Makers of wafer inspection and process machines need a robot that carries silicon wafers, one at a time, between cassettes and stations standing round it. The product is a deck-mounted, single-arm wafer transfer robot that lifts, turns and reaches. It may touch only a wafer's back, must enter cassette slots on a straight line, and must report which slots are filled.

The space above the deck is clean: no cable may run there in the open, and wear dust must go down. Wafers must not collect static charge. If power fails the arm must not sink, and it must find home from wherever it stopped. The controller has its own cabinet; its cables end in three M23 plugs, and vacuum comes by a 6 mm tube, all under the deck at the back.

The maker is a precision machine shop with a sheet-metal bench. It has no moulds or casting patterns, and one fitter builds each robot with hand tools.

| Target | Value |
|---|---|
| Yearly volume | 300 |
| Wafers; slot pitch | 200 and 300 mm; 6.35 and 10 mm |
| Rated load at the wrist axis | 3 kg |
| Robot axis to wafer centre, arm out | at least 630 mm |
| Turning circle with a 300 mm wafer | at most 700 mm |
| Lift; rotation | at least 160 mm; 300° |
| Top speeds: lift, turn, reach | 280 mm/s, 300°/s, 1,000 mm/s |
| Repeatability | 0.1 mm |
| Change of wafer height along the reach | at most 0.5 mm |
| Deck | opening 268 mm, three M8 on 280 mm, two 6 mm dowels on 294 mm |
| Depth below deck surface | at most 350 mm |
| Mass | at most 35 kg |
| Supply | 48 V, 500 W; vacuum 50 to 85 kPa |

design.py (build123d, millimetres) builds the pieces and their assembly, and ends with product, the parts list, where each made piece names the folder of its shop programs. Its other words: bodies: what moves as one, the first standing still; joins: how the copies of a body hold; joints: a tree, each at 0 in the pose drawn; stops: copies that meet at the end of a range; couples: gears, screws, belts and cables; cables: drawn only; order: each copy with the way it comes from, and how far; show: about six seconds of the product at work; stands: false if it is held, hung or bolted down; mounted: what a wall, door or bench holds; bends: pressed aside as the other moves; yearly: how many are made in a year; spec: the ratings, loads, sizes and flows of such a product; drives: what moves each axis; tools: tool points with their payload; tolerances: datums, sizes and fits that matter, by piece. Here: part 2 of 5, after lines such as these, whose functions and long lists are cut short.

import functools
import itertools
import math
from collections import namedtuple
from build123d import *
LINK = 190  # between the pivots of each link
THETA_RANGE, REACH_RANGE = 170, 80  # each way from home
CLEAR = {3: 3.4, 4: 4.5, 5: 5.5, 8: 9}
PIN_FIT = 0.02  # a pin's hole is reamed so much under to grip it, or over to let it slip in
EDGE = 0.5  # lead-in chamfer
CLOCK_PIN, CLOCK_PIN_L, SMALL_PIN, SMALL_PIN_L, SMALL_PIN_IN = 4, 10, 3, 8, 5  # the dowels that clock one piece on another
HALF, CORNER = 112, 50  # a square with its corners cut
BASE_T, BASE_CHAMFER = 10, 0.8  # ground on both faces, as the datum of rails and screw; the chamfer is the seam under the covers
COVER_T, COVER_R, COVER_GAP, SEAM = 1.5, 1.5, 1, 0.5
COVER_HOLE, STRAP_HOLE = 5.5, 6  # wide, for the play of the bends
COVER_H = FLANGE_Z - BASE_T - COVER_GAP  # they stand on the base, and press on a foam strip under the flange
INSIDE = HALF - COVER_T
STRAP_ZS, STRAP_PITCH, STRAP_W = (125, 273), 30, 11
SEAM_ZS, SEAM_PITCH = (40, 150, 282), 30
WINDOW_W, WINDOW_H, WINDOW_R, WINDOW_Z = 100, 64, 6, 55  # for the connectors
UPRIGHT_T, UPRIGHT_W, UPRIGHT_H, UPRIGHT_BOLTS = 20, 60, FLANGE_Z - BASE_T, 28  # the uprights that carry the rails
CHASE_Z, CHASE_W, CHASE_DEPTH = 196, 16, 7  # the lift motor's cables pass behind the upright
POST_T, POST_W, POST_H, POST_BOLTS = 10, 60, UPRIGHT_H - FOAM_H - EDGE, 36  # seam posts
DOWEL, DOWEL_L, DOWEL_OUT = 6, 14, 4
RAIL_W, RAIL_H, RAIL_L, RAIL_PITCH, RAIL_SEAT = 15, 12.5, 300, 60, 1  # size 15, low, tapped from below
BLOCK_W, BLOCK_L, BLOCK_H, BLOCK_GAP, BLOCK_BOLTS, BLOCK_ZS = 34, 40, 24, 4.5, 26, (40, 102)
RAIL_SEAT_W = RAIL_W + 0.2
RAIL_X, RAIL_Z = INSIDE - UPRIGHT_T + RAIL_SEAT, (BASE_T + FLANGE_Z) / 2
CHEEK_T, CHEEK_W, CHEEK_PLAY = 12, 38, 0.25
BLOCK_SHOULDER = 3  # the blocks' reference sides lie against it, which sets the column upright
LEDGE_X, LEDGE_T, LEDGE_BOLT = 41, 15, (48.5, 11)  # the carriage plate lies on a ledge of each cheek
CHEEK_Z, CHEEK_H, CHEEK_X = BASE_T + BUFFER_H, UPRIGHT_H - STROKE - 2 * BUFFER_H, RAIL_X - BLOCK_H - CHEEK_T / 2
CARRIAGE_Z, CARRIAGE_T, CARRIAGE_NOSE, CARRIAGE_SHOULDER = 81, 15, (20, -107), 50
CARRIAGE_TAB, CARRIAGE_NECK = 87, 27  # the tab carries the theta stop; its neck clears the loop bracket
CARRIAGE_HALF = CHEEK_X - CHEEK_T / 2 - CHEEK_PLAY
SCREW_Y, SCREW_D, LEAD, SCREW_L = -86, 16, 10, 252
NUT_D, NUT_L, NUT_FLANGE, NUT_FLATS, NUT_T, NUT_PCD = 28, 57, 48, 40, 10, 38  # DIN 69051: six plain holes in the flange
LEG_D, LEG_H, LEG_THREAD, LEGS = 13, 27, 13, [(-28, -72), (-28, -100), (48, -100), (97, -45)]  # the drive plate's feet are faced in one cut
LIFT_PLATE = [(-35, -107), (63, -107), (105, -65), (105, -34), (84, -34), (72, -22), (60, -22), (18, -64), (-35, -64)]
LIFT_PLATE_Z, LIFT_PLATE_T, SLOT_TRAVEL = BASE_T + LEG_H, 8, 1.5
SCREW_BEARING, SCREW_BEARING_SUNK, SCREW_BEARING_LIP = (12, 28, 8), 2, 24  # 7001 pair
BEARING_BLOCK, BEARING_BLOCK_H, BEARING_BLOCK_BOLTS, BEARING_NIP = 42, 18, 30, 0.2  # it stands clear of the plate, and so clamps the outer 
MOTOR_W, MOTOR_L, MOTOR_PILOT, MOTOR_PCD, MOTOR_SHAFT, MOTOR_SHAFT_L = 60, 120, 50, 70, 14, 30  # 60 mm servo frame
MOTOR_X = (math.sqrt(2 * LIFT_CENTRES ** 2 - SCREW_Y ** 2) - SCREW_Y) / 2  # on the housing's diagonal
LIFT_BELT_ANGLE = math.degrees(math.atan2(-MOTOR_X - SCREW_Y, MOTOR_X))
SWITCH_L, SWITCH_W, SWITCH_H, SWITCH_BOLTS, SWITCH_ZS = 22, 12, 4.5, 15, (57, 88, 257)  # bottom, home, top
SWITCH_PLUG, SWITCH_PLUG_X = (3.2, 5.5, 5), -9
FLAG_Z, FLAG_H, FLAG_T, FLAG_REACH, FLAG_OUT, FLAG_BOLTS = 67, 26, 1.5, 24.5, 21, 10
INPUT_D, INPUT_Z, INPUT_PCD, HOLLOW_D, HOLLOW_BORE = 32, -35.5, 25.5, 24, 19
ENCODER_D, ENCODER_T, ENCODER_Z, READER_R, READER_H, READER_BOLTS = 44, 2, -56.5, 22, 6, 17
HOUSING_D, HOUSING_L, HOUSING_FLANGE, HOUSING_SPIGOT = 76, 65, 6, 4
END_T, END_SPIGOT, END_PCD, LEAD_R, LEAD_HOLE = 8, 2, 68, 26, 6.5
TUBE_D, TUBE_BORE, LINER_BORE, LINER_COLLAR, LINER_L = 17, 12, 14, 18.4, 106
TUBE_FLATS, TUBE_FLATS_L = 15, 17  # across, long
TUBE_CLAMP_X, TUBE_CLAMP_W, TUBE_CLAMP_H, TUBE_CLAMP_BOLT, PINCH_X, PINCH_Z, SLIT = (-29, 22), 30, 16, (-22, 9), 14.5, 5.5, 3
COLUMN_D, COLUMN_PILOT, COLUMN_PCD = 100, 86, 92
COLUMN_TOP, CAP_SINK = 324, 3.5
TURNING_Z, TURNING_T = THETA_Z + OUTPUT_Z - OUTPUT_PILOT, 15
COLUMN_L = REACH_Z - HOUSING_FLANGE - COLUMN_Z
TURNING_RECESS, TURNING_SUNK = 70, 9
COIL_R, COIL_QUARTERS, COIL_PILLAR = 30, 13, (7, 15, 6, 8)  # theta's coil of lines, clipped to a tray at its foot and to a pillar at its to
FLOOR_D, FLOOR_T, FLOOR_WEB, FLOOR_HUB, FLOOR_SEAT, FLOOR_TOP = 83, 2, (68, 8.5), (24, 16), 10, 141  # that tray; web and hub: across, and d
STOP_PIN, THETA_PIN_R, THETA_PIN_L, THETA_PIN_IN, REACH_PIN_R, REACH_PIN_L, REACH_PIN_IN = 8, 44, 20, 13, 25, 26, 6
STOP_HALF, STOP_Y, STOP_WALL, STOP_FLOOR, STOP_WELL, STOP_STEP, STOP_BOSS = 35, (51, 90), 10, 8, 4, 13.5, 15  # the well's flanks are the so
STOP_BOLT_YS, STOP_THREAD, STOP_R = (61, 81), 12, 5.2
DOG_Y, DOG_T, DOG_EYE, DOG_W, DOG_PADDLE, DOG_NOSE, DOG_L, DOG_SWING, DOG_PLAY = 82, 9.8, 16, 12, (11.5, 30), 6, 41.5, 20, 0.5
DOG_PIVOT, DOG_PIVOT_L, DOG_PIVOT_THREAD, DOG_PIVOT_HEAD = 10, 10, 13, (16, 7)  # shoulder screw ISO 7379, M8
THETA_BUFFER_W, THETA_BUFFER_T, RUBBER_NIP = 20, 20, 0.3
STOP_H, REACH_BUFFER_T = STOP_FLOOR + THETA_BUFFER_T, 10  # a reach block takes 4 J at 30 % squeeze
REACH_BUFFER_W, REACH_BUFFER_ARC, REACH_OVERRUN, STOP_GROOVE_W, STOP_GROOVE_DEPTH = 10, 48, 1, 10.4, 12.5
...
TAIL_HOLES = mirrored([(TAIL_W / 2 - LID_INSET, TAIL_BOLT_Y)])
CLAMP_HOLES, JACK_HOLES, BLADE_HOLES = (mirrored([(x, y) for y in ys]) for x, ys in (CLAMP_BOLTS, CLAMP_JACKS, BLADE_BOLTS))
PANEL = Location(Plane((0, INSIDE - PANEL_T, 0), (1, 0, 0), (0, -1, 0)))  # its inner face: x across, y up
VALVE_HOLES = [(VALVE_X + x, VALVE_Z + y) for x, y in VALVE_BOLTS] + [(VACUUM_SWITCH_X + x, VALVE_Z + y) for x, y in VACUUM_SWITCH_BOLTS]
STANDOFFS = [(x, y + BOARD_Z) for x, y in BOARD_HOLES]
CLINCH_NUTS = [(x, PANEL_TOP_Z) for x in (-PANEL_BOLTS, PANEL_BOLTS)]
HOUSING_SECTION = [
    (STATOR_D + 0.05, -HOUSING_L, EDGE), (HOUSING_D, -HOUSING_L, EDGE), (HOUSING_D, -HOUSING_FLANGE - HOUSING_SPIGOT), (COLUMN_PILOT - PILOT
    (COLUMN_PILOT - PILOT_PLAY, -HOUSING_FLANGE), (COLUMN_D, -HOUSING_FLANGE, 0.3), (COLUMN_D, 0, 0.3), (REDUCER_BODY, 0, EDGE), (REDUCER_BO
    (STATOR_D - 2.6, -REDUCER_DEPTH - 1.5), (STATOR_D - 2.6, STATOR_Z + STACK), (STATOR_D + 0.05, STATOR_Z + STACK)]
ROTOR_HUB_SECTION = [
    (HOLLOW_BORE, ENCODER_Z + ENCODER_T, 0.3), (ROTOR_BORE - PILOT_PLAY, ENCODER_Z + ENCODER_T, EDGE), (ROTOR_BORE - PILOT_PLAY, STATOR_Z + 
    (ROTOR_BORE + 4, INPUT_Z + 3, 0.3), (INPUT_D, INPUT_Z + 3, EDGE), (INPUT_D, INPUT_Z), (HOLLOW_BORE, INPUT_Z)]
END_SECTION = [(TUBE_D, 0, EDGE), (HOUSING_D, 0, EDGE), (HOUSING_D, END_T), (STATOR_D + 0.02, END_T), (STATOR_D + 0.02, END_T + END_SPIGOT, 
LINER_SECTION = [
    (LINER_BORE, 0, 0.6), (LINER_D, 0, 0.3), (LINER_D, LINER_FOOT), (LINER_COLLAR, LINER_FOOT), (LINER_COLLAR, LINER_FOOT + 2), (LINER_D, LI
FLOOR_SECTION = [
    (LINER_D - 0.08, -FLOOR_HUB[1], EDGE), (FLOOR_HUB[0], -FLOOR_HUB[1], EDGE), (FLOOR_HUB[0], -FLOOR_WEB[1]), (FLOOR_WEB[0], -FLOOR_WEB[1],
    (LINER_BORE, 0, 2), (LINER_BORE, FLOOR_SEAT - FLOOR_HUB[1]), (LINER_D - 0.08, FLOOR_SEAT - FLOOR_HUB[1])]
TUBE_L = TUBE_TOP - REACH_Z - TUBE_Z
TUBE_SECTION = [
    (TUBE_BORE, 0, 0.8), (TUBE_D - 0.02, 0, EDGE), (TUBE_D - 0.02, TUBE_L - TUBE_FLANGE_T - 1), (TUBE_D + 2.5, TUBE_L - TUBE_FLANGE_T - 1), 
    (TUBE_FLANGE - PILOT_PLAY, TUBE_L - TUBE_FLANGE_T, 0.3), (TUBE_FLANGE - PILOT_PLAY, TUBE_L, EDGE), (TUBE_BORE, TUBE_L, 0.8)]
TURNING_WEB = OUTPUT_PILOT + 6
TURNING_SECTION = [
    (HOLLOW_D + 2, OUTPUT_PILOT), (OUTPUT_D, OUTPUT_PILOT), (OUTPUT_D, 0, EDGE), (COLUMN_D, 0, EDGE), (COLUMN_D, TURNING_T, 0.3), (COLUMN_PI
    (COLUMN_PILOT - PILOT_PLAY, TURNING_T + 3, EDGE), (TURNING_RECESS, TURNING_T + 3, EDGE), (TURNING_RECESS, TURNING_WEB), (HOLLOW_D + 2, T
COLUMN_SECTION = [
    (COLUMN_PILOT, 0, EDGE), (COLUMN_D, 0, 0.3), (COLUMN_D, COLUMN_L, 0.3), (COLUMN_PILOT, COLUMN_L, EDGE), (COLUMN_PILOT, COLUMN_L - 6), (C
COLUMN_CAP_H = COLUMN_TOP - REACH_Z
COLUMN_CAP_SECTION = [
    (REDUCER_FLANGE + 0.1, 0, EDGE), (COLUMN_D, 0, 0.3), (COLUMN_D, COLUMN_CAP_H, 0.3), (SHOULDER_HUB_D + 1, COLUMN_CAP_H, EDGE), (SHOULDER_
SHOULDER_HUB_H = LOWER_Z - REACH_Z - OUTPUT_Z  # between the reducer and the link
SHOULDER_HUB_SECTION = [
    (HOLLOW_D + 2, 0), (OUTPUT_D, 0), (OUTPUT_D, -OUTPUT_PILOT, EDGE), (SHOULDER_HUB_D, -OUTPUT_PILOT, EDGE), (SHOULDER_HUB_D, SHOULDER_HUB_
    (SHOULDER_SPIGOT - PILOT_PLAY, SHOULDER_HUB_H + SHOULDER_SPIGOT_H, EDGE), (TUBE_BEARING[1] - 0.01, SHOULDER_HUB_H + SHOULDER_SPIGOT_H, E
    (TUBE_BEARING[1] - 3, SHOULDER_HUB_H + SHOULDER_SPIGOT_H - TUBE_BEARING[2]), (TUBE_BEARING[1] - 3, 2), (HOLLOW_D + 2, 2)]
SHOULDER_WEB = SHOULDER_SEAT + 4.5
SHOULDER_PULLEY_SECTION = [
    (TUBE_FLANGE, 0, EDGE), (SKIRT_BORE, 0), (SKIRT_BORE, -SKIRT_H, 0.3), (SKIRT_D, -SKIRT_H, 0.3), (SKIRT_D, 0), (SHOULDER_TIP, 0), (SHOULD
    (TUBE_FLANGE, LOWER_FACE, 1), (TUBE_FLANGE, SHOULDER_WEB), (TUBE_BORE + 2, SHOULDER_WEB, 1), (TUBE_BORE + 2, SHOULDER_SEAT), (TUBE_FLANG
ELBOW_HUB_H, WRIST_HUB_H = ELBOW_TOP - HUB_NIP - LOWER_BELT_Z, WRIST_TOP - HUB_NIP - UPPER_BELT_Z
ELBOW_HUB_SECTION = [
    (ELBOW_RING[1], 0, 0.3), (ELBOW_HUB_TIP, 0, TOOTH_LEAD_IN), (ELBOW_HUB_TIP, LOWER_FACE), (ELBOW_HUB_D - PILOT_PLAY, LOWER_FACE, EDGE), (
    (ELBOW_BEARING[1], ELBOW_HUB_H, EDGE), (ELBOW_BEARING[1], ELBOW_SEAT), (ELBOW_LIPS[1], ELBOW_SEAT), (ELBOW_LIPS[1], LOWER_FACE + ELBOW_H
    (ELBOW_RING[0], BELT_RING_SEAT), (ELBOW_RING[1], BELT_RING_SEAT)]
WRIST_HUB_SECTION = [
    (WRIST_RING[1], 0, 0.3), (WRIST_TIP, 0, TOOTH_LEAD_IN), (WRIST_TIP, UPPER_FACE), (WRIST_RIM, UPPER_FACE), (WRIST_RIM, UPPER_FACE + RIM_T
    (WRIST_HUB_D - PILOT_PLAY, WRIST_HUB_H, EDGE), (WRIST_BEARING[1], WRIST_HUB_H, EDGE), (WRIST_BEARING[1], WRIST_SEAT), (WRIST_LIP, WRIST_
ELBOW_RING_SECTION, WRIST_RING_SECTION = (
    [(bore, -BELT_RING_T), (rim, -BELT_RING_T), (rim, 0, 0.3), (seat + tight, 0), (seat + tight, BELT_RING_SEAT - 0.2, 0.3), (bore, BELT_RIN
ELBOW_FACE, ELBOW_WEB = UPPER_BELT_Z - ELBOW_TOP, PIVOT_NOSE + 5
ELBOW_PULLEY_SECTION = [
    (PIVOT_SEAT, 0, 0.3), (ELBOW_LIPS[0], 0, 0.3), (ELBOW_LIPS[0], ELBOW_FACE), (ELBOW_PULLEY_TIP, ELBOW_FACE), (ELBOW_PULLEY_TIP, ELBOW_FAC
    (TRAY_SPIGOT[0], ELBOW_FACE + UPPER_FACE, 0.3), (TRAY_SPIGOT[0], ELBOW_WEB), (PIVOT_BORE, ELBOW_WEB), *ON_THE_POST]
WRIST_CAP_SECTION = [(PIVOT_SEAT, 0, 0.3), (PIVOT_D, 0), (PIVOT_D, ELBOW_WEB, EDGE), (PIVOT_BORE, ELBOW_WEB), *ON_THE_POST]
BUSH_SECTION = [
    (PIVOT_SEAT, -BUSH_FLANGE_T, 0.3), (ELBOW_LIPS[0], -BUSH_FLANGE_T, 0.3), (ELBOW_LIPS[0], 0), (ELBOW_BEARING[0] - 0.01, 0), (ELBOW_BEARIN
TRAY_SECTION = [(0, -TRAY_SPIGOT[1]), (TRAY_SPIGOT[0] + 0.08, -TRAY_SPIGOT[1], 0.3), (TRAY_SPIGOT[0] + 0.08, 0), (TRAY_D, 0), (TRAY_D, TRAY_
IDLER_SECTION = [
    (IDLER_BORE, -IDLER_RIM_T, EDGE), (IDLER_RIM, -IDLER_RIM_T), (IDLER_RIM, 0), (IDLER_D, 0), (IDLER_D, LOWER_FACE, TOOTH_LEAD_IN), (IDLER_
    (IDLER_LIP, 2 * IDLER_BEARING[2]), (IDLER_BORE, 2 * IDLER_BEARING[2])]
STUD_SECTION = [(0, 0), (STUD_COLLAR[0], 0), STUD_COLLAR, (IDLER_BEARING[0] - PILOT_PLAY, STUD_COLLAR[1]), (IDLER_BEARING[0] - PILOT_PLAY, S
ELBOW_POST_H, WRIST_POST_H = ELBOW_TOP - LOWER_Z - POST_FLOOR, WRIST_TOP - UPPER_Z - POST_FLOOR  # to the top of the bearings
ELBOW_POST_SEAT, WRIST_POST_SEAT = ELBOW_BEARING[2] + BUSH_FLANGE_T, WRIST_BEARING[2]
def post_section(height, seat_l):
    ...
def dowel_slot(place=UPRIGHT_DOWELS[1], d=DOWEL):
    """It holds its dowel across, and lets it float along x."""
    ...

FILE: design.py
def make_front_cover():
    """Half of the octagon; the seams lie in the middle of two cut corners."""
    with BuildPart() as cover:
        with BuildSketch(Plane.XY.offset(BASE_T)):
            add(octagon())
            add(octagon(COVER_T), mode=Mode.SUBTRACT)
            with Locations(turn(45) * Pos(0, -SEAM / 2)):
                Rectangle(4 * HALF, 2 * HALF, align=(Align.CENTER, Align.MIN), mode=Mode.SUBTRACT)
        extrude(amount=COVER_H)
        drill(STRAP_HOLES, STRAP_HOLE, COVER_T)
        drill(SEAM_HOLES, COVER_HOLE, COVER_T)
    return cover.part


def make_rear_cover():
    with BuildPart() as cover:
        add(make_front_cover())
        with BuildSketch(Plane.XZ.offset(HALF)):
            with Locations((0, WINDOW_Z)):
                RectangleRounded(WINDOW_W, WINDOW_H, WINDOW_R)
        extrude(amount=-COVER_T, mode=Mode.SUBTRACT)
        drill(PANEL_COVER_HOLES, COVER_HOLE, COVER_T)
    return cover.part


def make_cover_strap():
    with BuildPart() as strap:
        with BuildSketch():
            SlotCenterToCenter(STRAP_PITCH, STRAP_W)
            with GridLocations(STRAP_PITCH, 0, 2, 1):
                Circle(CLEAR[5] / 2, mode=Mode.SUBTRACT)
        extrude(amount=COVER_T)
    return strap.part


def make_upright():
    """The rail lies on its -x face, the cover on its +x face."""
    with BuildPart() as upright:
        Box(UPRIGHT_T, UPRIGHT_W, UPRIGHT_H, align=UP)
        with Locations((-UPRIGHT_T / 2, 0, 0)):
            Box(2 * RAIL_SEAT, RAIL_SEAT_W, UPRIGHT_H, align=UP, mode=Mode.SUBTRACT)
        with Locations((UPRIGHT_T / 2, 0, CHASE_Z - BASE_T)):
            Box(2 * CHASE_DEPTH, UPRIGHT_W, CHASE_W, mode=Mode.SUBTRACT)
        counterbore([facing((UPRIGHT_T / 2, 0, RAIL_Z - BASE_T + z), 0) for z in RAIL_HOLES], 5, UPRIGHT_T, 9)
        drill([Pos(UPRIGHT_T / 2 - HALF, 0, -BASE_T) * place for place in STRAP_HOLES], 5, 12)
        ends = [(0, -UPRIGHT_BOLTS / 2), (0, UPRIGHT_BOLTS / 2)]
        drill(below(ends, 0) + above(ends, UPRIGHT_H), 8, 18)
        drill(below([(0, 0)], 0) + above([(0, 0)], UPRIGHT_H), DOWEL - PIN_FIT, DOWEL_L - DOWEL_OUT + 1)
        drill([switch * place for switch in LIFT_SWITCHES for place in above(SWITCH_HOLES, 0)], 3, 7)
    return upright.part


def make_seam_post():
    with BuildPart() as post:
        Box(POST_T, POST_W, POST_H, align=UP)
        drill(below([(0, -POST_BOLTS / 2), (0, POST_BOLTS / 2)], 0), 4, 12)
        drill([facing((POST_T / 2, y, z - BASE_T), 0) for y in (-SEAM_PITCH / 2, SEAM_PITCH / 2) for z in SEAM_ZS], 4, POST_T)
        drill([facing((POST_T / 2, y, GRIP_ZS[0] - BASE_T), 0) for y in GRIP_HOLES] + [POST_TWIN * place for place in above(TWIN_HOLES, 0)], 3, POST_T)
    return post.part


def make_connector_panel():
    with BuildPart() as panel:
        with BuildSketch(Plane.YZ):
            with BuildLine():
                FilletPolyline((INSIDE - PANEL_FOOT, BASE_T), (INSIDE, BASE_T), (INSIDE, BASE_T + PANEL_H), radius=2 * PANEL_T)
                offset(amount=PANEL_T, side=Side.LEFT)
            make_face()
        extrude(amount=PANEL_W / 2, both=True)
        drill(above(PANEL_FOOT_HOLES, BASE_T + PANEL_T), COVER_HOLE, PANEL_T)
        with BuildSketch(Plane(PANEL)):
            with Locations(*[(x, SOCKET_Z) for x in SOCKET_XS]):
                Circle(SOCKET_THREAD / 2 + 0.2)
                with Locations((0, SOCKET_FLAT + 0.2)):  # the flat keeps each socket from turning
                    Rectangle(SOCKET_THREAD, 2, align=(Align.CENTER, Align.MIN), mode=Mode.SUBTRACT)
            with Locations((VALVE_X, VALVE_Z)):
                Circle(7.5)
        extrude(amount=-PANEL_T, mode=Mode.SUBTRACT)
        drill([PANEL * place for place in above(VALVE_HOLES, 0)], CLEAR[3], PANEL_T)
        drill([PANEL * place for place in above(STANDOFFS, 0)], STANDOFF_HOLE, PANEL_T)
        drill([PANEL * place for place in above(CLINCH_NUTS, 0)], CLINCH_HOLE, PANEL_T)
    return panel.part


def make_junction_board():
    with BuildPart() as board:
        with BuildSketch():
            RectangleRounded(BOARD_W, BOARD_H, BOARD_R)
            with Locations(*BOARD_HOLES):
                Circle(1.6, mode=Mode.SUBTRACT)
        extrude(amount=BOARD_T)
    return board.part


# ---- Lift
def make_lift_drive_plate():
    with BuildPart() as plate:
        with BuildSketch():
            add(rounded(LIFT_PLATE, 6.5))
            with Locations((MOTOR_X, -MOTOR_X)):  # the motor slides along the belt to tension it
                SlotCenterToCenter(SLOT_TRAVEL, MOTOR_PILOT + 0.4, LIFT_BELT_ANGLE, mode=Mode.SUBTRACT)
            with Locations(*MOTOR_HOLES):
                SlotCenterToCenter(SLOT_TRAVEL, CLEAR[5], LIFT_BELT_ANGLE, mode=Mode.SUBTRACT)
        extrude(amount=LIFT_PLATE_T)
        drill([Pos(0, SCREW_Y, LIFT_PLATE_T)], SCREW_BEARING_LIP, LIFT_PLATE_T, bore=(SCREW_BEARING[1], SCREW_BEARING_SUNK))
        counterbore(below(BEARING_BLOCK_HOLES, 0), 4, LIFT_PLATE_T, 4)
        with Locations(*LEGS):
            Cylinder(LEG_D / 2, LEG_H, align=DOWN)
        drill(below(LEGS, -LEG_H), 5, LEG_THREAD)
    return plate.part


def make_screw_bearing_block():
    with BuildPart() as block:
        with BuildSketch():
            RectangleRounded(BEARING_BLOCK, BEARING_BLOCK, 6)
        extrude(amount=BEARING_BLOCK_H)
        drill(below([(0, 0)], 0), SCREW_BEARING_LIP, BEARING_BLOCK_H, bore=(SCREW_BEARING[1], 2 * SCREW_BEARING[2] - SCREW_BEARING_SUNK - BEARING_NIP))
        chamfer(block.faces().sort_by(Axis.Z)[0].inner_wires()[0].edges(), EDGE)
        drill(below(square_of(BEARING_BLOCK_BOLTS), 0), 4, 11)
    return block.part


def make_carriage_plate():
    half, flat = CARRIAGE_HALF, CARRIAGE_HALF * math.tan(math.radians(22.5))
    (nose, tip), tab, neck = CARRIAGE_NOSE, STOP_HALF, half + flat - CARRIAGE_NECK
    outline = [(nose, tip), (nose, nose - half - flat), (half, -flat), (half, flat), (CARRIAGE_NECK, neck), (tab, neck + tab - CARRIAGE_NECK), (tab, CARRIAGE_TAB), (-tab, CARRIAGE_TAB),
               (-tab, CARRIAGE_SHOULDER + half - tab), (-half, CARRIAGE_SHOULDER), (-half, -CHEEK_W / 2), (-nose, nose - half - flat), (-nose, tip)]
    with BuildPart() as plate:
        extrude(rounded(outline, [6, 8.5, 0, 0, STOP_R, 2, 2, 2, 8.5, 4, 0, 8.5, 6]), CARRIAGE_T)
        drill([lift(CARRIAGE_T)], HOUSING_D + 2, CARRIAGE_T, bore=(COLUMN_PILOT, HOUSING_SPIGOT + 0.5))
        drill(above(COLUMN_HOLES, CARRIAGE_T) + [THETA_SWITCH * place for place in above(SWITCH_HOLES, 0)], 3, 8)
        drill([THETA_SWITCH * Pos(SWITCH_PLUG_X, 0)], SWITCH_WAY, CARRIAGE_T)
        drill(below([(0, SCREW_Y)], 0), NUT_D, CARRIAGE_T, cone=NUT_D + 2 * EDGE)
        drill(above(NUT_HOLES, CARRIAGE_T), 5, CARRIAGE_T)
        drill(above(STOP_HOLES, CARRIAGE_T), CLEAR[5], CARRIAGE_T)
        drill(above(STOP_PINS, CARRIAGE_T), DOWEL + PIN_FIT, CARRIAGE_T)
        counterbore([side * place for side in SIDES for place in above(LEDGE_HOLES, CARRIAGE_T)], 5, CARRIAGE_T, 5.5)
        drill(above([LEDGE_PIN], CARRIAGE_T), CLOCK_PIN + PIN_FIT, CARRIAGE_T)  # the +x guide leads; the other finds its place in the screws' play
        drill([turn(45) * facing((half, t, CARRIAGE_T / 2), 0) for t in BRACKET_HOLES], 3, 6.5)
    return plate.part


def make_carriage_cheek():
    """The rail's blocks lie on its +x face, against a shoulder; the carriage plate lies on the ledge of its -x face."""
    ledge = Pos(-CHEEK_X, 0, CARRIAGE_Z - CHEEK_Z)
    with BuildPart() as cheek:
        Box(CHEEK_T, CHEEK_W, CHEEK_H, align=UP)
        with Locations((CHEEK_T / 2, BLOCK_W / 2, 0)):
            Box(BLOCK_SHOULDER, (CHEEK_W - BLOCK_W) / 2, CHEEK_H, align=Align.MIN)
        chamfer(cheek.faces().sort_by(Axis.X)[-1].edges(), EDGE)
        with Locations(ledge * Pos(LEDGE_X, 0)):
            Box(CHEEK_X - LEDGE_X, CHEEK_W, LEDGE_T, align=(Align.MIN, Align.CENTER, Align.MAX))
        drill([ledge * place for place in above(LEDGE_HOLES, 0)], 5, LEDGE_T)
        drill([ledge * Pos(*LEDGE_PIN)], CLOCK_PIN - PIN_FIT, LEDGE_T)
        counterbore([facing((-CHEEK_T / 2, y, z - CHEEK_Z), 180) for y, z in BLOCK_HOLES], 4, CHEEK_T, 4.5)
        drill(below([(0, 0)], 0) + above([(0, 0)], CHEEK_H), 4, 10)
        drill([facing((0, -CHEEK_W / 2, FLAG_Z - CHEEK_Z + z), 270) for z in (-FLAG_BOLTS / 2, FLAG_BOLTS / 2)], 3, 8.5)
        drill([CHEEK_TWIN * place for place in above(TWIN_HOLES, 0)], 3, 8.5)
    return cheek.part


def make_lift_flag():
    """Lies on a cheek's side, y = 0, and passes in front of the three lift switches."""
    with BuildPart() as flag:
        with BuildSketch():
            with BuildLine():
                FilletPolyline((-CHEEK_T / 2, 0), (FLAG_REACH, 0), (FLAG_REACH, -FLAG_OUT), radius=2 * FLAG_T)
                offset(amount=FLAG_T, side=Side.RIGHT)
            make_face()
        extrude(amount=FLAG_H / 2, both=True)
        drill([facing((0, -FLAG_T, z), 270) for z in (-FLAG_BOLTS / 2, FLAG_BOLTS / 2)], CLEAR[3], FLAG_T)
    return flag.part


def make_cable_clamp():
    """It lies on x = 0, and the flat cable runs along z in its groove."""
    with BuildPart() as clamp:
        with BuildSketch():
            Rectangle(GRIP_T, GRIP_L, align=(Align.MIN, Align.CENTER))
            Rectangle(2 * (LINE_D - GRIP_NIP), RIBBON_W + 0.2, mode=Mode.SUBTRACT)
        extrude(amount=GRIP_H / 2, both=True)
        drill([facing((GRIP_T, t, 0), 0) for t in GRIP_HOLES], CLEAR[3], GRIP_T)
    return clamp.part


def make_twin_clamp():
    """One of two like halves."""
    with BuildPart() as clamp:
        Box(TWIN_W, TWIN_W, TWIN_T, align=UP)
        with Locations((-TWIN_PITCH / 2, 0, TWIN_T), (TWIN_PITCH / 2, 0, TWIN_T)):
            Box(MOTOR_CABLE, TWIN_W, MOTOR_CABLE / 2 - TWIN_NIP, align=DOWN, mode=Mode.SUBTRACT)
        drill(above(TWIN_HOLES, TWIN_T), CLEAR[3], TWIN_T)
    return clamp.part


def make_loop_bracket():
    """Its y is the height above the floor. The lines leave the clamp upward, and turn in through the window."""
    (low, high), neck, top = BRACKET_WINDOW, CARRIAGE_Z - 2, CARRIAGE_Z + CARRIAGE_T - 1
    with BuildPart() as bracket:
        with BuildSketch():
            add(rounded(mirrored([(GRIP_L / 2, BRACKET_Z), (GRIP_L / 2, neck), (BRACKET_TONGUE / 2, neck), (BRACKET_TONGUE / 2, top)]), 2))
            with Locations((0, (low + high) / 2)):
                RectangleRounded(RIBBON_W + 4, high - low, 2, mode=Mode.SUBTRACT)
        extrude(amount=BRACKET_T)
        drill(above([(t, CARRIAGE_Z + CARRIAGE_T / 2) for t in BRACKET_HOLES], BRACKET_T), CLEAR[3], BRACKET_T)
        drill(above([(t, GRIP_ZS[1]) for t in GRIP_HOLES], BRACKET_T), 3, BRACKET_T)
    return bracket.part


def stop_well(front=STOP_Y[0]):
    """The dog's paddle lies flat on a flank of it at each end of its swing."""
    back, lean = DOG_Y - STOP_BOSS / 2 - 1, math.radians(DOG_SWING)
    flank = [(DOG_W / 2 / math.cos(lean) + (DOG_Y - y) * math.tan(lean), y) for y in (front, back)]
    return rounded(mirrored(flank), [0, STOP_R, STOP_R, 0])


def make_theta_stop():
    """The dog swings on its boss, with a rubber block against each wall."""
    front, back = STOP_Y
    with BuildPart() as stop:
        extrude(rounded(mirrored([(STOP_HALF, front), (STOP_HALF, back)]), 2), STOP_H)
        with Locations((0, (front + back) / 2, STOP_FLOOR)):
            Box(2 * (STOP_HALF - STOP_WALL), back - front, STOP_H, align=UP, mode=Mode.SUBTRACT)
        extrude(stop_well().moved(lift(STOP_WELL)), STOP_FLOOR, mode=Mode.SUBTRACT)
        with Locations((0, DOG_Y)):
            Cylinder(STOP_BOSS / 2, STOP_STEP, align=UP)
        drill([Pos(0, DOG_Y, STOP_STEP)], 8, STOP_STEP)
        drill(below(STOP_HOLES, 0), 5, STOP_THREAD)
        drill(below(STOP_PINS, 0), DOWEL - PIN_FIT, DOWEL_L / 2 + 1)
    return stop.part


def dog_paddle():
    back, front = DOG_PADDLE
    return rounded(mirrored([(DOG_W / 2, -front), (DOG_W / 2, -back)]), [0, STOP_R, STOP_R, 0])


def make_stop_dog():
    """Its nose stands in the way of the pin under the turning plate, which meets it 0.9 degrees past theta's range. Its paddle bears on the whole face of a rubber block."""
    shank = DOG_PADDLE[1]
    with BuildPart() as dog:
        with BuildSketch() as plan:
            add(rounded(mirrored([(DOG_NOSE / 2, -DOG_L), (DOG_NOSE / 2, -shank - 3.5), (DOG_W / 2, -shank), (DOG_W / 2, 0)]), [1, STOP_R, 0, 0, 0, 0, STOP_R, 1]))
            Circle(DOG_EYE / 2)
            fillet([v for v in plan.vertices() if abs(abs(v.X) - DOG_W / 2) < 1e-6 and -DOG_EYE / 2 < v.Y < 0], STOP_R)
        extrude(amount=DOG_T)
        extrude(dog_paddle().moved(lift(STOP_WELL + DOG_PLAY - STOP_STEP)), STOP_H - STOP_WELL - DOG_PLAY)
        drill([lift(DOG_T)], DOG_PIVOT + 0.03, DOG_T)
    return dog.part


THETA_BUFFER_L = STOP_HALF - STOP_WALL - DOG_W / 2 + RUBBER_NIP


def make_theta_buffer():
    with BuildPart() as buffer:
        Box(THETA_BUFFER_L, THETA_BUFFER_W, THETA_BUFFER_T, align=(Align.MAX, Align.MIN, Align.MIN))
    return buffer.part


# ---- Rotary drive and column
def make_drive_housing():
    with BuildPart() as housing:
        revolve(half_section(HOUSING_SECTION), Axis.Z)
        drill(above(REDUCER_HOLES, 0), 3, 6.5)
        drill(above(COLUMN_HOLES, 0), CLEAR[3], HOUSING_FLANGE)
        drill(below(END_HOLES, -HOUSING_L), 3, 7.5)
        drill(below([END_PIN], -HOUSING_L), CLOCK_PIN - PIN_FIT, CLOCK_PIN_L / 2 + 1)
    return housing.part


def make_rotor_hub():
    with BuildPart() as hub:
        revolve(half_section(ROTOR_HUB_SECTION), Axis.Z)
        drill(above(INPUT_HOLES, INPUT_Z), CLEAR[3], INPUT_Z - ENCODER_Z)
    return hub.part


def make_drive_end_plate():
    """Theta's holds the cable liner by its set screw, reach's carries the tube clamp."""
    with BuildPart() as plate:
        revolve(half_section(END_SECTION), Axis.Z)
        counterbore(below(END_HOLES, 0), 3, END_T, 3.5)
        counterbore(below(READER_HOLES, 0), 3, END_T + END_SPIGOT, 3.5)
        drill(below(LEAD_HOLES, 0), LEAD_HOLE, END_T + END_SPIGOT)
        drill(below(DRIVE_PLUG_HOLES, 0), 3, 5)
        drill(below([END_LUG], 0), 3, END_T + END_SPIGOT)
        drill(below(TUBE_CLAMP_HOLES, 0), 5, END_T + END_SPIGOT)
        drill(below([TUBE_CLAMP_PIN], 0), CLOCK_PIN + PIN_FIT, END_T + END_SPIGOT)
        extrude(dowel_slot(END_PIN, CLOCK_PIN), END_T, mode=Mode.SUBTRACT)  # the spigot centres the plate, and this dowel only clocks it
        drill([facing((HOUSING_D / 2, 0, END_T / 2), 0)], 4, HOUSING_D / 2 - 6, bore=(5, 20))
    return plate.part


def make_cable_liner():
    with BuildPart() as liner:
        revolve(half_section(LINER_SECTION), Axis.Z)
    return liner.part

def make_column_tray():
    """Pressed on the liner, it stands still with the carriage. Theta's coil of lines is clipped to it and lies on it, clear of the turning plate."""
    with BuildPart() as tray:
        revolve(half_section(FLOOR_SECTION), Axis.Z)
        drill(above([FOOT_CLIP_BOLT], 0), 4, FLOOR_WEB[1])
    return tray.part


def make_shoulder_tube():
    """Holds the shoulder pulley still against the column, and carries the arm's lines."""
    with BuildPart() as tube:
        revolve(half_section(TUBE_SECTION), Axis.Z)
        with PolarLocations(TUBE_FLATS / 2 - 0.01, 2, 90):
            Box(2, TUBE_D, TUBE_FLATS_L, align=(Align.MIN, Align.CENTER, Align.MIN), mode=Mode.SUBTRACT)
        drill(above(TUBE_HOLES, TUBE_L), 3, TUBE_FLANGE_T)
        drill(above(TUBE_PINS, TUBE_L), CLOCK_PIN + PIN_FIT, TUBE_FLANGE_T)
    return tube.part


def tube_seat():
    with BuildSketch() as plan:
        with Locations(turn(90)):
            Circle(TUBE_D / 2 + 0.12)
        Rectangle(2 * TUBE_D, TUBE_FLATS, mode=Mode.INTERSECT)
        fillet(plan.vertices(), 3.2)
    return plan.sketch


def make_tube_clamp():
    """A slit collar on the shoulder tube's two flats: they take the belt's torque and clock the tube, and the screw across the slit takes up their play."""
    (back, front), half = TUBE_CLAMP_X, TUBE_CLAMP_W / 2
    with BuildPart() as clamp:
        extrude(rounded([(back, -half), (front, -half), (front, half), (back, half)], 2), TUBE_CLAMP_H)
        extrude(tube_seat(), TUBE_CLAMP_H, mode=Mode.SUBTRACT)
        chamfer(clamp.faces().sort_by(Axis.Z)[-1].inner_wires()[0].edges(), EDGE)
        Box(front, SLIT, TUBE_CLAMP_H, align=(Align.MIN, Align.CENTER, Align.MIN), mode=Mode.SUBTRACT)
        drill(below(TUBE_CLAMP_HOLES, 0), CLEAR[5], TUBE_CLAMP_H)
        drill(above([TUBE_CLAMP_PIN], TUBE_CLAMP_H), CLOCK_PIN - PIN_FIT, CLOCK_PIN_L / 2 + 1)
        drill(below([TOP_CLIP_BOLT], 0), 4, COIL_PILLAR[2] + 1)
        drill([PINCH], 5, TUBE_CLAMP_W, bore=(CLEAR[5], half))
    return clamp.part


def theta_flag():
    """The half of the rim in which the home switch sees nothing."""
    with BuildSketch() as plan:
        Circle(COLUMN_D / 2 + WAY_R + EDGE)
        Circle(THETA_FLAG_R, mode=Mode.SUBTRACT)
        with Locations(turn(THETA_SWITCH_AT)):
            Rectangle(2 * COLUMN_D, COLUMN_D, align=(Align.CENTER, Align.MIN), mode=Mode.SUBTRACT)
        fillet([v for v in plan.vertices() if math.dist((abs(v.X), abs(v.Y)), map(abs, polar(THETA_FLAG_R, THETA_SWITCH_AT))) < 1e-4], WAY_R)
    return plan.sketch


def make_turning_plate():
    with BuildPart() as plate:
        revolve(half_section(TURNING_SECTION), Axis.Z)
        extrude(theta_flag(), THETA_FLAG_H, mode=Mode.SUBTRACT)
        drill(above(OUTPUT_HOLES, TURNING_WEB), CLEAR[3], TURNING_WEB)
        counterbore(below(COLUMN_HOLES, 0), 3, TURNING_T, TURNING_SUNK)
        drill(below([THETA_PIN], 0), STOP_PIN - PIN_FIT, THETA_PIN_IN)
    return plate.part


def make_column():
    with BuildPart() as column:
        revolve(half_section(COLUMN_SECTION), Axis.Z)
        drill(above(COLUMN_HOLES, COLUMN_L) + below(COLUMN_HOLES, 0), 3, 7)
    return column.part


def make_column_cap():
    with BuildPart() as cap:
        revolve(half_section(COLUMN_CAP_SECTION), Axis.Z)
        counterbore(above(COLUMN_HOLES, COLUMN_CAP_H), 3, COLUMN_CAP_H, CAP_SINK)
    return cap.part


# ---- Arm
def make_shoulder_hub():
    with BuildPart() as hub:
        revolve(half_section(SHOULDER_HUB_SECTION), Axis.Z)
        drill(above(OUTPUT_HOLES, SHOULDER_HUB_H), CLEAR[3], SHOULDER_HUB_H)
        drill(above([REACH_PIN], SHOULDER_HUB_H), STOP_PIN - PIN_FIT, REACH_PIN_IN)
    return hub.part


def arc_slot(start, sweep, width):
    """Along the reach stop pin's circle."""
    with BuildSketch() as plan:
        with BuildLine():
            path = CenterArc((0, 0), REACH_PIN_R, start, sweep)
        SlotArc(path, width)
    return plan.sketch


REACH_STOP = REACH_RANGE + REACH_OVERRUN  # where the pin meets a buffer


def skirt_gap():
    """The home switch looks through it while the arm is out."""
    return rounded([(0, 0)] + [polar(SKIRT_D * 0.6, REACH_SWITCH_AT + k * SKIRT_GAP / 4) for k in range(5)], 0)


def make_shoulder_pulley():
    with BuildPart() as pulley:
        revolve(half_section(SHOULDER_PULLEY_SECTION), Axis.Z)
        cut_teeth(LOWER_TEETH[0], SHOULDER_GROOVE, lift(LOWER_FACE), LOWER_FACE)
        drill(above(TUBE_HOLES, SHOULDER_WEB), CLEAR[3], SHOULDER_WEB)
        drill(above(TUBE_PINS[:1], SHOULDER_WEB), CLOCK_PIN - PIN_FIT, SHOULDER_WEB)
        extrude(arc_slot(180 - REACH_STOP - REACH_BUFFER_ARC, 2 * (REACH_STOP + REACH_BUFFER_ARC), STOP_GROOVE_W), STOP_GROOVE_DEPTH, mode=Mode.SUBTRACT)
        extrude(skirt_gap(), -SKIRT_H, mode=Mode.SUBTRACT)
    return pulley.part


def make_reach_buffer():
    """A pin at angle 0 touches its flat end; its round end lies in the end of the groove."""
    with BuildPart() as buffer:
        with BuildSketch():
            add(arc_slot(0, REACH_BUFFER_ARC + math.degrees((STOP_GROOVE_W - REACH_BUFFER_W) / 2 / REACH_PIN_R), REACH_BUFFER_W))
            with Locations((REACH_PIN_R, STOP_PIN / 2)):
                Rectangle(2 * REACH_BUFFER_W, 2 * REACH_BUFFER_W, align=(Align.CENTER, Align.MAX), mode=Mode.SUBTRACT)
        extrude(amount=REACH_BUFFER_T / 2, both=True)
    return buffer.part


def link_outline(root_r, inset=0):
    """Round ends at the origin and at the elbow, joined by their tangents."""
    a, b, lean = root_r - inset, END_R - inset, math.degrees(math.acos((root_r - END_R) / LINK))
    (ax, ay), (bx, by) = polar(a, lean), polar(b, lean)
    with BuildSketch() as plan:
        with BuildLine():
            Line((ax, -ay), (LINK + bx, -by))
            ThreePointArc((LINK + bx, -by), (LINK + b, 0), (LINK + bx, by))
            Line((LINK + bx, by), (ax, ay))
            ThreePointArc((ax, ay), (-a, 0), (ax, -ay))
        make_face()
    return plan.sketch


def room_with_bosses(room, bosses):
    """A pocket less the bosses of its cover's screws, blended into the wall."""
    with BuildSketch() as plan:
        add(room)
        with Locations(*bosses):
            Circle(LID_BOSS, mode=Mode.SUBTRACT)
        fillet([v for v in plan.vertices() if any(abs(math.dist((v.X, v.Y), boss) - LID_BOSS) < 1e-4 for boss in bosses) and len([e for e in plan.edges() if e.distance_to(v) < 1e-6 and e.geom_type == GeomType.CIRCLE and abs(e.radius - LID_BOSS) < 1e-4]) == 1], CUTTER_R)
    return plan.sketch


def track(width, *points):
    """A slot from point to point."""
    with BuildSketch() as plan:
        for (x, y), (u, v) in itertools.pairwise(points):
            with Locations(((x + u) / 2, (y + v) / 2)):
                SlotCenterToCenter(math.dist((x, y), (u, v)), width, math.degrees(math.atan2(v - y, u - x)))
    return plan.sketch


def nook(x0, x1, y0, y1):
    return rounded([(x0, y0), (x1, y0), (x1, y1), (x0, y1)], WAY_R)


def belt_room(k, elbow_r=None):
    """Round the pulleys, along the belt in all places of its idler, and round that; the link's core stands inside the belt."""
    slack, tight = (belt_path(arm_wheels(k, IDLER_BOLTS[k], swing)) for swing in (-1, 1))
    out = GT_5M.back + BELT_PLAY
    with BuildSketch() as core:
        add(beside_belt(tight, out - BELT_WAY))
        for centre, r in (slack[0][:2], slack[1][:2]):
            with Locations(centre):
                Circle(elbow_r if elbow_r and centre[0] else r + out, mode=Mode.SUBTRACT)
        fillet([v for v in core.vertices() if sharp(core, v)], FIN_R)
    with BuildSketch() as plan:
        add(beside_belt(slack, out))
        with Locations(IDLER_BOLTS[k]):
            Circle(IDLER_ROOM / 2)
        if elbow_r:
            with Locations((LINK, 0)):
                Circle(elbow_r)
        fillet([v for v in plan.vertices() if sharp(plan, v)], FIN_R)
        add(core.sketch, mode=Mode.SUBTRACT)
    return plan.sketch


def sharp(plan, vertex):
    a, b = (edge.tangent_at(Vector(vertex)) for edge in plan.edges() if edge.distance_to(vertex) < 1e-6)
    return a.cross(b).length > 0.01


def trench(length):
    """From a post's axis along its tunnel."""
    return track(TUNNEL_W, (0, 0), (length, 0))


def round_room(d, x=0, y=0):
    with BuildSketch() as plan:
        with Locations((x, y)):
            Circle(d / 2)
    return plan.sketch


def behind(x):
    """All that lies on the -x side of x."""
    return Face.make_rect(2 * LINK, 2 * LINK).translate((x - LINK, 0, 0))


LOWER_TOP, UPPER_TOP = LOWER_H - LID_T, UPPER_H - LID_T  # where the covers lie
LOWER_FLOOR, UPPER_FLOOR = LOWER_BELT_Z - LOWER_Z - STUD_COLLAR[1], UPPER_BELT_Z - UPPER_Z - STUD_COLLAR[1]  # under the belts
UPPER_LUG_Z, POST_SEAT = UPPER_TOP - LUG_BARREL[0] - 0.6, PIVOT_FLANGE + 0.6


def lower_pockets():
    """By name: the plan and the height of its floor."""
    well = tuple((ELBOW_POST * Pos(ELBOW_TRENCH[1], 0)).position)[:2]
    reach, ear = SWITCH_W + 1.2, GUARD_EAR + 0.5
    return {
        "belt's room": (belt_room(0), LOWER_FLOOR),
        "shoulder": (round_room(SKIRT_D + 1), SHOULDER_FLOOR),
        "home switch": (turn(REACH_SWITCH_AT) * nook(SKIRT_BORE / 2, REACH_SWITCH_R + reach, -SWITCH_L / 2 - 1.2, SWITCH_L / 2 + 1.2), SHOULDER_FLOOR),
        "guard's seat": (turn(REACH_SWITCH_AT) * nook(GUARD_X[0], GUARD_BOLT[0] + ear, -GUARD_BOLT[1] - ear, GUARD_BOLT[1] + 2 * ear), GUARD_Z),
        "elbow hub's way": (round_room(ELBOW_ROOM, LINK), LOWER_BELT_Z - LOWER_Z + LOWER_FACE - EDGE),
        "post's seat": (round_room(POST_SEAT, LINK), POST_FLOOR),
        "land for the lines": (turn(LINES_AT) * track(LOWER_GROOVE, (GRIP_LAND[0] - LOWER_GROOVE / 2, -1), (GRIP_LAND[1] + LOWER_GROOVE / 2, -1)), LOWER_TOP - GRIP_LAND[2]),
        "bay for plug and coupler": (nook(*BAY[:4]), LOWER_TOP - BAY[4]),
        "groove for the lines": (track(LOWER_GROOVE, (BAY[1] - LOWER_GROOVE, LOWER_GROOVE_Y), (well[0] - 12, LOWER_GROOVE_Y), well), LOWER_TOP - LOWER_GROOVE_DEPTH),
        "trench": (Pos(LINK, 0) * turn(ELBOW_TRENCH[0]) * trench(ELBOW_TRENCH[1]), POST_FLOOR - PIVOT_SEAT_DEPTH)}


def upper_pockets():
    well, (x, y) = polar(WRIST_TRENCH[1], WRIST_TRENCH[0]), UPPER_LUG
    return {
        "belt's room": (belt_room(1, ELBOW_ROOM / 2), UPPER_FLOOR),
        "post's seat": (round_room(POST_SEAT), POST_FLOOR),
        "saddle's seat": (turn(WRIST_TRENCH[0]) * nook(SADDLE_AT - SADDLE_L - 2, SADDLE_AT + SADDLE_L / 2 + 1.5, -SADDLE_W / 2 - 1.5, SADDLE_W / 2 + 1.5), POST_FLOOR),
        "lug's seat": (nook(x - LUG_RING / 2 - 1, LINK - END_R + 12, y - LUG_RING - 2, y + LUG_RING + 3), UPPER_LUG_Z),
        "groove for the lines": (track(UPPER_GROOVE, well, polar(WRIST_TRENCH[1] + 12, WRIST_TRENCH[0]), *UPPER_GROOVE_END), UPPER_TOP - UPPER_GROOVE_DEPTH),
        "groove's mouth": (track(UPPER_GROOVE, UPPER_GROOVE_END[0], UPPER_GROOVE_MOUTH), UPPER_TOP - UPPER_GROOVE_DEPTH),
        "trench": (turn(WRIST_TRENCH[0]) * trench(WRIST_TRENCH[1]), POST_FLOOR - PIVOT_SEAT_DEPTH)}


def link_fittings(pockets, top, post, idler_bolt, lid_holes):
    """What both links have: their pockets, the seat and holes of a post, the tensioner's hole, and the threads of the cover."""
    for plan, floor in pockets.values():
        extrude(plan.moved(lift(floor)), LOWER_H, dir=(0, 0, 1), mode=Mode.SUBTRACT)
    countersink(below([idler_bolt], 0), 5, top)
    drill([post], PIVOT_SEAT, PIVOT_SEAT_DEPTH)
    countersink([post * place for place in below(PIVOT_HOLES, -POST_FLOOR)], 3, POST_FLOOR)
    drill(above(lid_holes, top), 3, 7)


def make_lower_link():
    """Its rim stands to the full height round the elbow hub; the cover slides out from under the upper link."""
    with BuildPart() as link:
        extrude(link_outline(SHOULDER_R), LOWER_H)
        chamfer(link.faces().sort_by(Axis.Z)[0].edges(), LINK_CHAMFER)
        chamfer(link.faces().sort_by(Axis.Z)[-1].edges(), LID_CHAMFER)
        extrude(behind(LOWER_SEAM).moved(lift(LOWER_TOP)), LID_T, mode=Mode.SUBTRACT)
        link_fittings(lower_pockets(), LOWER_TOP, ELBOW_POST, IDLER_BOLTS[0], LOWER_LID_HOLES)
        drill(below([(0, 0)], 0), SHOULDER_SPIGOT, SHOULDER_FLOOR)
        drill(below(OUTPUT_HOLES, 0), CLEAR[3], SHOULDER_FLOOR)
        with BuildSketch():
            with Locations(REACH_PIN):
                SlotCenterToCenter(0.6, STOP_PIN + 0.06)  # the pin clocks the link, and the spigot centres it
        extrude(amount=SHOULDER_FLOOR, mode=Mode.SUBTRACT)
        drill([REACH_SWITCH * place for place in above(SWITCH_HOLES, 0)], 3, SHOULDER_FLOOR)
        drill([GUARD * place for place in above(GUARD_HOLES, 0)], 3, 7)
    return link.part


def make_upper_link():
    """The wrist is at the origin, the elbow at x = LINK."""
    elbow = Pos(LINK, 0, UPPER_FLOOR)
    with BuildPart() as link:
        extrude(link_outline(END_R), UPPER_TOP)
        with Locations((LINK, 0, 0)):
            Cylinder(END_R, ELBOW_BOSS, align=DOWN)
        chamfer(link.faces().sort_by(Axis.Z)[0].edges(), EDGE)
        link_fittings(upper_pockets(), UPPER_TOP, WRIST_POST, IDLER_BOLTS[1], UPPER_LID_HOLES)
        drill(below([(LINK, 0)], -ELBOW_BOSS), ELBOW_LIPS[1], ELBOW_BOSS + UPPER_FLOOR, bore=(ELBOW_HUB_D, ELBOW_TOP - UPPER_Z + ELBOW_BOSS))
        drill([elbow * place for place in above(ELBOW_HUB_HOLES, 0)], CLEAR[3], UPPER_FLOOR)
        drill([elbow * Pos(*ELBOW_HUB_PIN)], SMALL_PIN + PIN_FIT, UPPER_FLOOR)
        drill(above([UPPER_LUG], UPPER_LUG_Z), 3, 7)
    return link.part


def make_line_guard():
    """It turns with the lower link, 0.6 over the shoulder pulley. The home switch's lead goes down between its ears."""
    (back, front), (x, y) = GUARD_X, GUARD_BOLT
    half = [(back, GUARD_NOSE), (front - 8, y + GUARD_EAR), (x + GUARD_EAR, y + GUARD_EAR), (x + GUARD_EAR, y - GUARD_EAR), (front, y - GUARD_EAR)]
    with BuildPart() as guard:
        extrude(rounded([(x, -y) for x, y in half] + half[::-1], WAY_R), GUARD_T)
        drill(above(GUARD_HOLES, GUARD_T), CLEAR[3], GUARD_T)
    return guard.part


def cover_outline(root_r, seam, side):
    """The link's outline on the +x (1) or -x (-1) side of a seam."""
    with BuildSketch() as plan:
        add(link_outline(root_r))
        add(behind(seam + side * LID_GAP / 2), mode=Mode.SUBTRACT if side > 0 else Mode.INTERSECT)
    return plan.sketch


def link_cover(root_r, seam, side, holes, hub=None):
    with BuildPart() as cover:
        extrude(cover_outline(root_r, seam, side), LID_T)
        chamfer([edge for edge in cover.faces().sort_by(Axis.Z)[-1].edges() if abs(edge.center().X - seam) > LID_GAP], LID_CHAMFER)
        countersink(above([(x, y) for x, y in holes if side * (x - seam) > 0], LID_T), 3, LID_T)
        if hub:
            drill([Pos(hub[0], 0, LID_T)], hub[1] + 1, LID_T)  # the gap round the hub is the joint's seal
    return cover.part


def make_lower_link_cover():
    return link_cover(SHOULDER_R, LOWER_SEAM, -1, LOWER_LID_HOLES, (LINK, ELBOW_HUB_D))


def make_upper_link_cover():
    return link_cover(END_R, UPPER_SEAM, 1, UPPER_LID_HOLES)


def make_wrist_hub_cover():
    return link_cover(END_R, UPPER_SEAM, -1, UPPER_LID_HOLES, (0, WRIST_HUB_D))


def pivot_post(height, seat_l, pins=()):
    with BuildPart() as post:
        revolve(half_section(post_section(height, seat_l)), Axis.Z)
        with BuildSketch(Plane.XY.offset(-PIVOT_SPIGOT)):
            Rectangle(PIVOT_FLANGE, TUNNEL_W, align=(Align.MIN, Align.CENTER))
        extrude(amount=PIVOT_SPIGOT + TUNNEL_H, mode=Mode.SUBTRACT)
        drill(below(PIVOT_HOLES, 0), 3, PIVOT_FLANGE_T)
        drill(above(PIVOT_TOP_HOLES, height + PIVOT_NOSE), 3, 6.5)
        if pins:
            drill(above(pins, height + PIVOT_NOSE), SMALL_PIN - PIN_FIT, SMALL_PIN_IN)
    return post.part


def make_elbow_post():
    return pivot_post(ELBOW_POST_H, ELBOW_POST_SEAT, [PIVOT_TOP_PIN])


def make_wrist_post():
    return pivot_post(WRIST_POST_H, WRIST_POST_SEAT)


def make_elbow_hub():
    with BuildPart() as hub:
        revolve(half_section(ELBOW_HUB_SECTION), Axis.Z)
        cut_teeth(LOWER_TEETH[1], -ELBOW_HUB_GROOVE, Rot(180, 0, 0), LOWER_FACE)
        drill(above(ELBOW_HUB_HOLES, ELBOW_HUB_H), 3, 8.5)
        drill(above([ELBOW_HUB_PIN], ELBOW_HUB_H), SMALL_PIN - PIN_FIT, SMALL_PIN_IN)
    return hub.part


def make_elbow_flange():
    """It keeps the belt up on the hub's teeth."""
    with BuildPart() as ring:
        revolve(half_section(ELBOW_RING_SECTION), Axis.Z)
    return ring.part


def make_elbow_bush():
    """It carries the bearing's inner ring on the post, which is slim enough to pass through the hub's pulley."""
    with BuildPart() as bush:
        revolve(half_section(BUSH_SECTION), Axis.Z)
    return bush.part


def make_elbow_pulley():
    with BuildPart() as pulley:
        revolve(half_section(ELBOW_PULLEY_SECTION), Axis.Z)
        cut_teeth(UPPER_TEETH[1], ELBOW_PULLEY_GROOVE, lift(ELBOW_FACE + UPPER_FACE), UPPER_FACE)
        drill(above(PIVOT_TOP_HOLES, ELBOW_WEB), CLEAR[3], ELBOW_WEB)
        drill(above([PIVOT_TOP_PIN], ELBOW_WEB), SMALL_PIN + PIN_FIT, ELBOW_WEB)
    return pulley.part


def make_coil_tray():
    """The elbow pulley's upper flange. Its slot keeps the lines from twisting in the post, and their coil slides on it, clear of the teeth."""
    with BuildPart() as tray:
        revolve(half_section(TRAY_SECTION), Axis.Z)
        with BuildSketch():
            with Locations((sum(TRAY_SLOT) / 2, 0)):
                SlotCenterToCenter(TRAY_SLOT[1] - TRAY_SLOT[0], TUNNEL_W)
        extrude(amount=TRAY_SPIGOT[1], both=True, mode=Mode.SUBTRACT)
    return tray.part


def make_wrist_hub():
    with BuildPart() as hub:
        revolve(half_section(WRIST_HUB_SECTION), Axis.Z)
        cut_teeth(UPPER_TEETH[0], -WRIST_GROOVE, Rot(180, 0, 0), UPPER_FACE)
        drill(above(WRIST_HUB_HOLES, WRIST_HUB_H), 3, 8)
        drill(above([WRIST_HUB_PIN], WRIST_HUB_H), SMALL_PIN - PIN_FIT, SMALL_PIN_IN)
    return hub.part


def make_wrist_flange():
    with BuildPart() as ring:
        revolve(half_section(WRIST_RING_SECTION), Axis.Z)
    return ring.part


def make_wrist_bearing_cap():
    with BuildPart() as cap:
        revolve(half_section(WRIST_CAP_SECTION), Axis.Z)
        drill(above(PIVOT_TOP_HOLES, ELBOW_WEB), CLEAR[3], ELBOW_WEB)
    return cap.part


def make_idler_roller():
    """It runs on the belt's back, and its flange keeps the belt up."""
    with BuildPart() as roller:
        revolve(half_section(IDLER_SECTION), Axis.Z)
    return roller.part


def make_tensioner_stud():
    """Its thread lies off centre: a driver in the slot swings the idler into the belt, and the screw from below locks it."""
    with BuildPart() as stud:
        revolve(half_section(STUD_SECTION), Axis.Z)
        with Locations((STUD_SLOT_X, 0, STUD_H)):
            Box(STUD_SLOT[0], IDLER_BEARING[0], STUD_SLOT[1], align=DOWN, mode=Mode.SUBTRACT)
        drill([Pos(IDLER_THROW, 0, STUD_H)], 5, STUD_H)
    return stud.part


# ---- Wrist and blade
def wrist_outline():
    half = [(TAIL_W / 2, -TAIL_L), (TAIL_W / 2, WING_BACK), (WING_W / 2, WING_BACK), (WING_W / 2, WING_FRONT), (FRONT_W / 2, FRONT)]
    radii = [0, WING_R + 0.5, WING_R, FRONT_R, FRONT_R]
    return rounded(mirrored(half), radii + radii[::-1])


def wrist_sole(tail=TAIL_L):
    """The box's floor, with the tongue that the blade lies on."""
    root = WING_FRONT + (FRONT - WING_FRONT) * (WING_W - TONGUE_W) / (WING_W - FRONT_W)
    half = [(TAIL_W / 2, -tail), (TAIL_W / 2, WING_BACK), (WING_W / 2, WING_BACK), (WING_W / 2, WING_FRONT), (TONGUE_W / 2, root), (TONGUE_W / 2, TONGUE_END)]
    radii = [0, WING_R + 0.5, WING_R, FRONT_R, WING_R + 0.5, WING_R]
    return rounded(mirrored(half), radii + radii[::-1])


def wrist_room():
    """Open at the tail, where the mapping sensor looks out."""
    side, back = TAIL_W / 2 - WRIST_WALL, WING_BACK + WRIST_WALL
    wing, boss = WING_W / 2 - WRIST_WALL, (WING_BOLT[0] - 7, WING_BOLT[1] - 8)
    half = [(side, -TAIL_L - 10), (side, back), (wing, back), (wing, boss[1]), boss, (boss[0], FRONT - 24), (FRONT_W / 2 - 5, FRONT - WRIST_WALL)]
    radii = [0, WING_R + 4, CUTTER_R, CUTTER_R, CUTTER_R, FRONT_R / 2, FRONT_R / 2]
    return room_with_bosses(rounded(mirrored(half), radii + radii[::-1]), TAIL_HOLES)


def blade_seat():
    return rounded(mirrored([(BLADE_W / 2 + 0.05, BLADE_ROOT), (BLADE_W / 2 + 0.05, TONGUE_END + 10)]), [3.2, 0, 0, 3.2])

def make_wrist_box():
    height = WRIST_H - WRIST_LID_T
    with BuildPart() as box:
        extrude(wrist_sole(), WRIST_FLOOR)
        chamfer([e for e in box.faces().sort_by(Axis.Z)[0].edges() if e.center().Y > 1 - TAIL_L], WRIST_CHAMFER)
        extrude(wrist_outline().moved(lift(WRIST_FLOOR)), height - WRIST_FLOOR)
        extrude(wrist_room().moved(lift(WRIST_FLOOR)), height, mode=Mode.SUBTRACT)
        extrude(blade_seat().moved(lift(WRIST_FLOOR - BLADE_T)), BLADE_T, mode=Mode.SUBTRACT)
        drill(below([(0, 0)], 0), WRIST_LIP, WRIST_FLOOR, bore=(WRIST_HUB_D, WRIST_TOP - WRIST_Z))
        drill(above(WRIST_HUB_HOLES, WRIST_FLOOR), CLEAR[3], WRIST_FLOOR)
        drill(above([WRIST_HUB_PIN], WRIST_FLOOR), SMALL_PIN + PIN_FIT, WRIST_FLOOR)
        drill(above(WING_HOLES + TAIL_HOLES, height), 3, 8.5)
        drill(above(CLAMP_HOLES + [WRIST_LUG], WRIST_FLOOR), 3, WRIST_FLOOR)
        drill([facing((0, FRONT, WRIST_FLOOR + CLAMP_FLOAT + PORT_Z), 90)], FITTING_HOLE, WRIST_WALL)
        drill(below([(0, SENSOR_STUD - TAIL_L)], 0), SENSOR_STUD_D, WRIST_FLOOR)  # the sensor's stud locates it, and a set screw takes up its play
        drill([facing((0, -TAIL_L, WRIST_FLOOR / 2), 270)], 3, SENSOR_STUD)
        countersink(below([(0, SENSOR_BOLT - TAIL_L)], 0), 3, WRIST_FLOOR)
    return box.part


def make_wrist_lid():
    with BuildPart() as lid:
        extrude(wrist_outline(), WRIST_LID_T)
        chamfer(lid.faces().sort_by(Axis.Z)[-1].edges(), LID_CHAMFER)
        countersink(above(WING_HOLES + TAIL_HOLES, WRIST_LID_T), 3, WRIST_LID_T)
    return lid.part


def channel(width):
    with BuildSketch() as plan:
        with Locations((0, (PORT_Y + SUCTION_Y) / 2)):
            SlotCenterToCenter(SUCTION_Y - PORT_Y, width, 90)
    return plan.sketch


def blade_outline():
    return rounded(mirrored([(BLADE_W / 2, BLADE_ROOT), (BLADE_W / 2, BLADE_TIP)]), [3.5, BLADE_TIP_R, BLADE_TIP_R, 3.5])


def make_blade():
    """The vacuum runs in a channel of its underside to the grooves at its tip. Its coat is static-dissipative, and its screws earth it."""
    with BuildPart() as blade:
        extrude(blade_outline(), BLADE_T)
        extrude(channel(STRIP_W + 0.4), STRIP_T, mode=Mode.SUBTRACT)
        extrude(channel(CHANNEL_W), CHANNEL_DEPTH, mode=Mode.SUBTRACT)
        with BuildSketch(Plane.XY.offset(BLADE_T)):
            with Locations((0, SUCTION_Y)):
                SlotCenterToCenter(2 * SUCTION_PITCH, SUCTION_W)
                with GridLocations(SUCTION_PITCH, 0, 3, 1):
                    SlotOverall(SUCTION_L, SUCTION_W, 90)
        extrude(amount=-SUCTION_DEPTH, mode=Mode.SUBTRACT)
        drill(above([(0, PORT_Y), (0, SUCTION_Y)], BLADE_T), PORT_D, BLADE_T)
        countersink(below(BLADE_HOLES, 0), 3, BLADE_T)
    return blade.part


def make_channel_strip():
    with BuildPart() as strip:
        extrude(channel(STRIP_W), STRIP_T)
    return strip.part


CLAMP_ROOT = FRONT + SEAT_PLAY
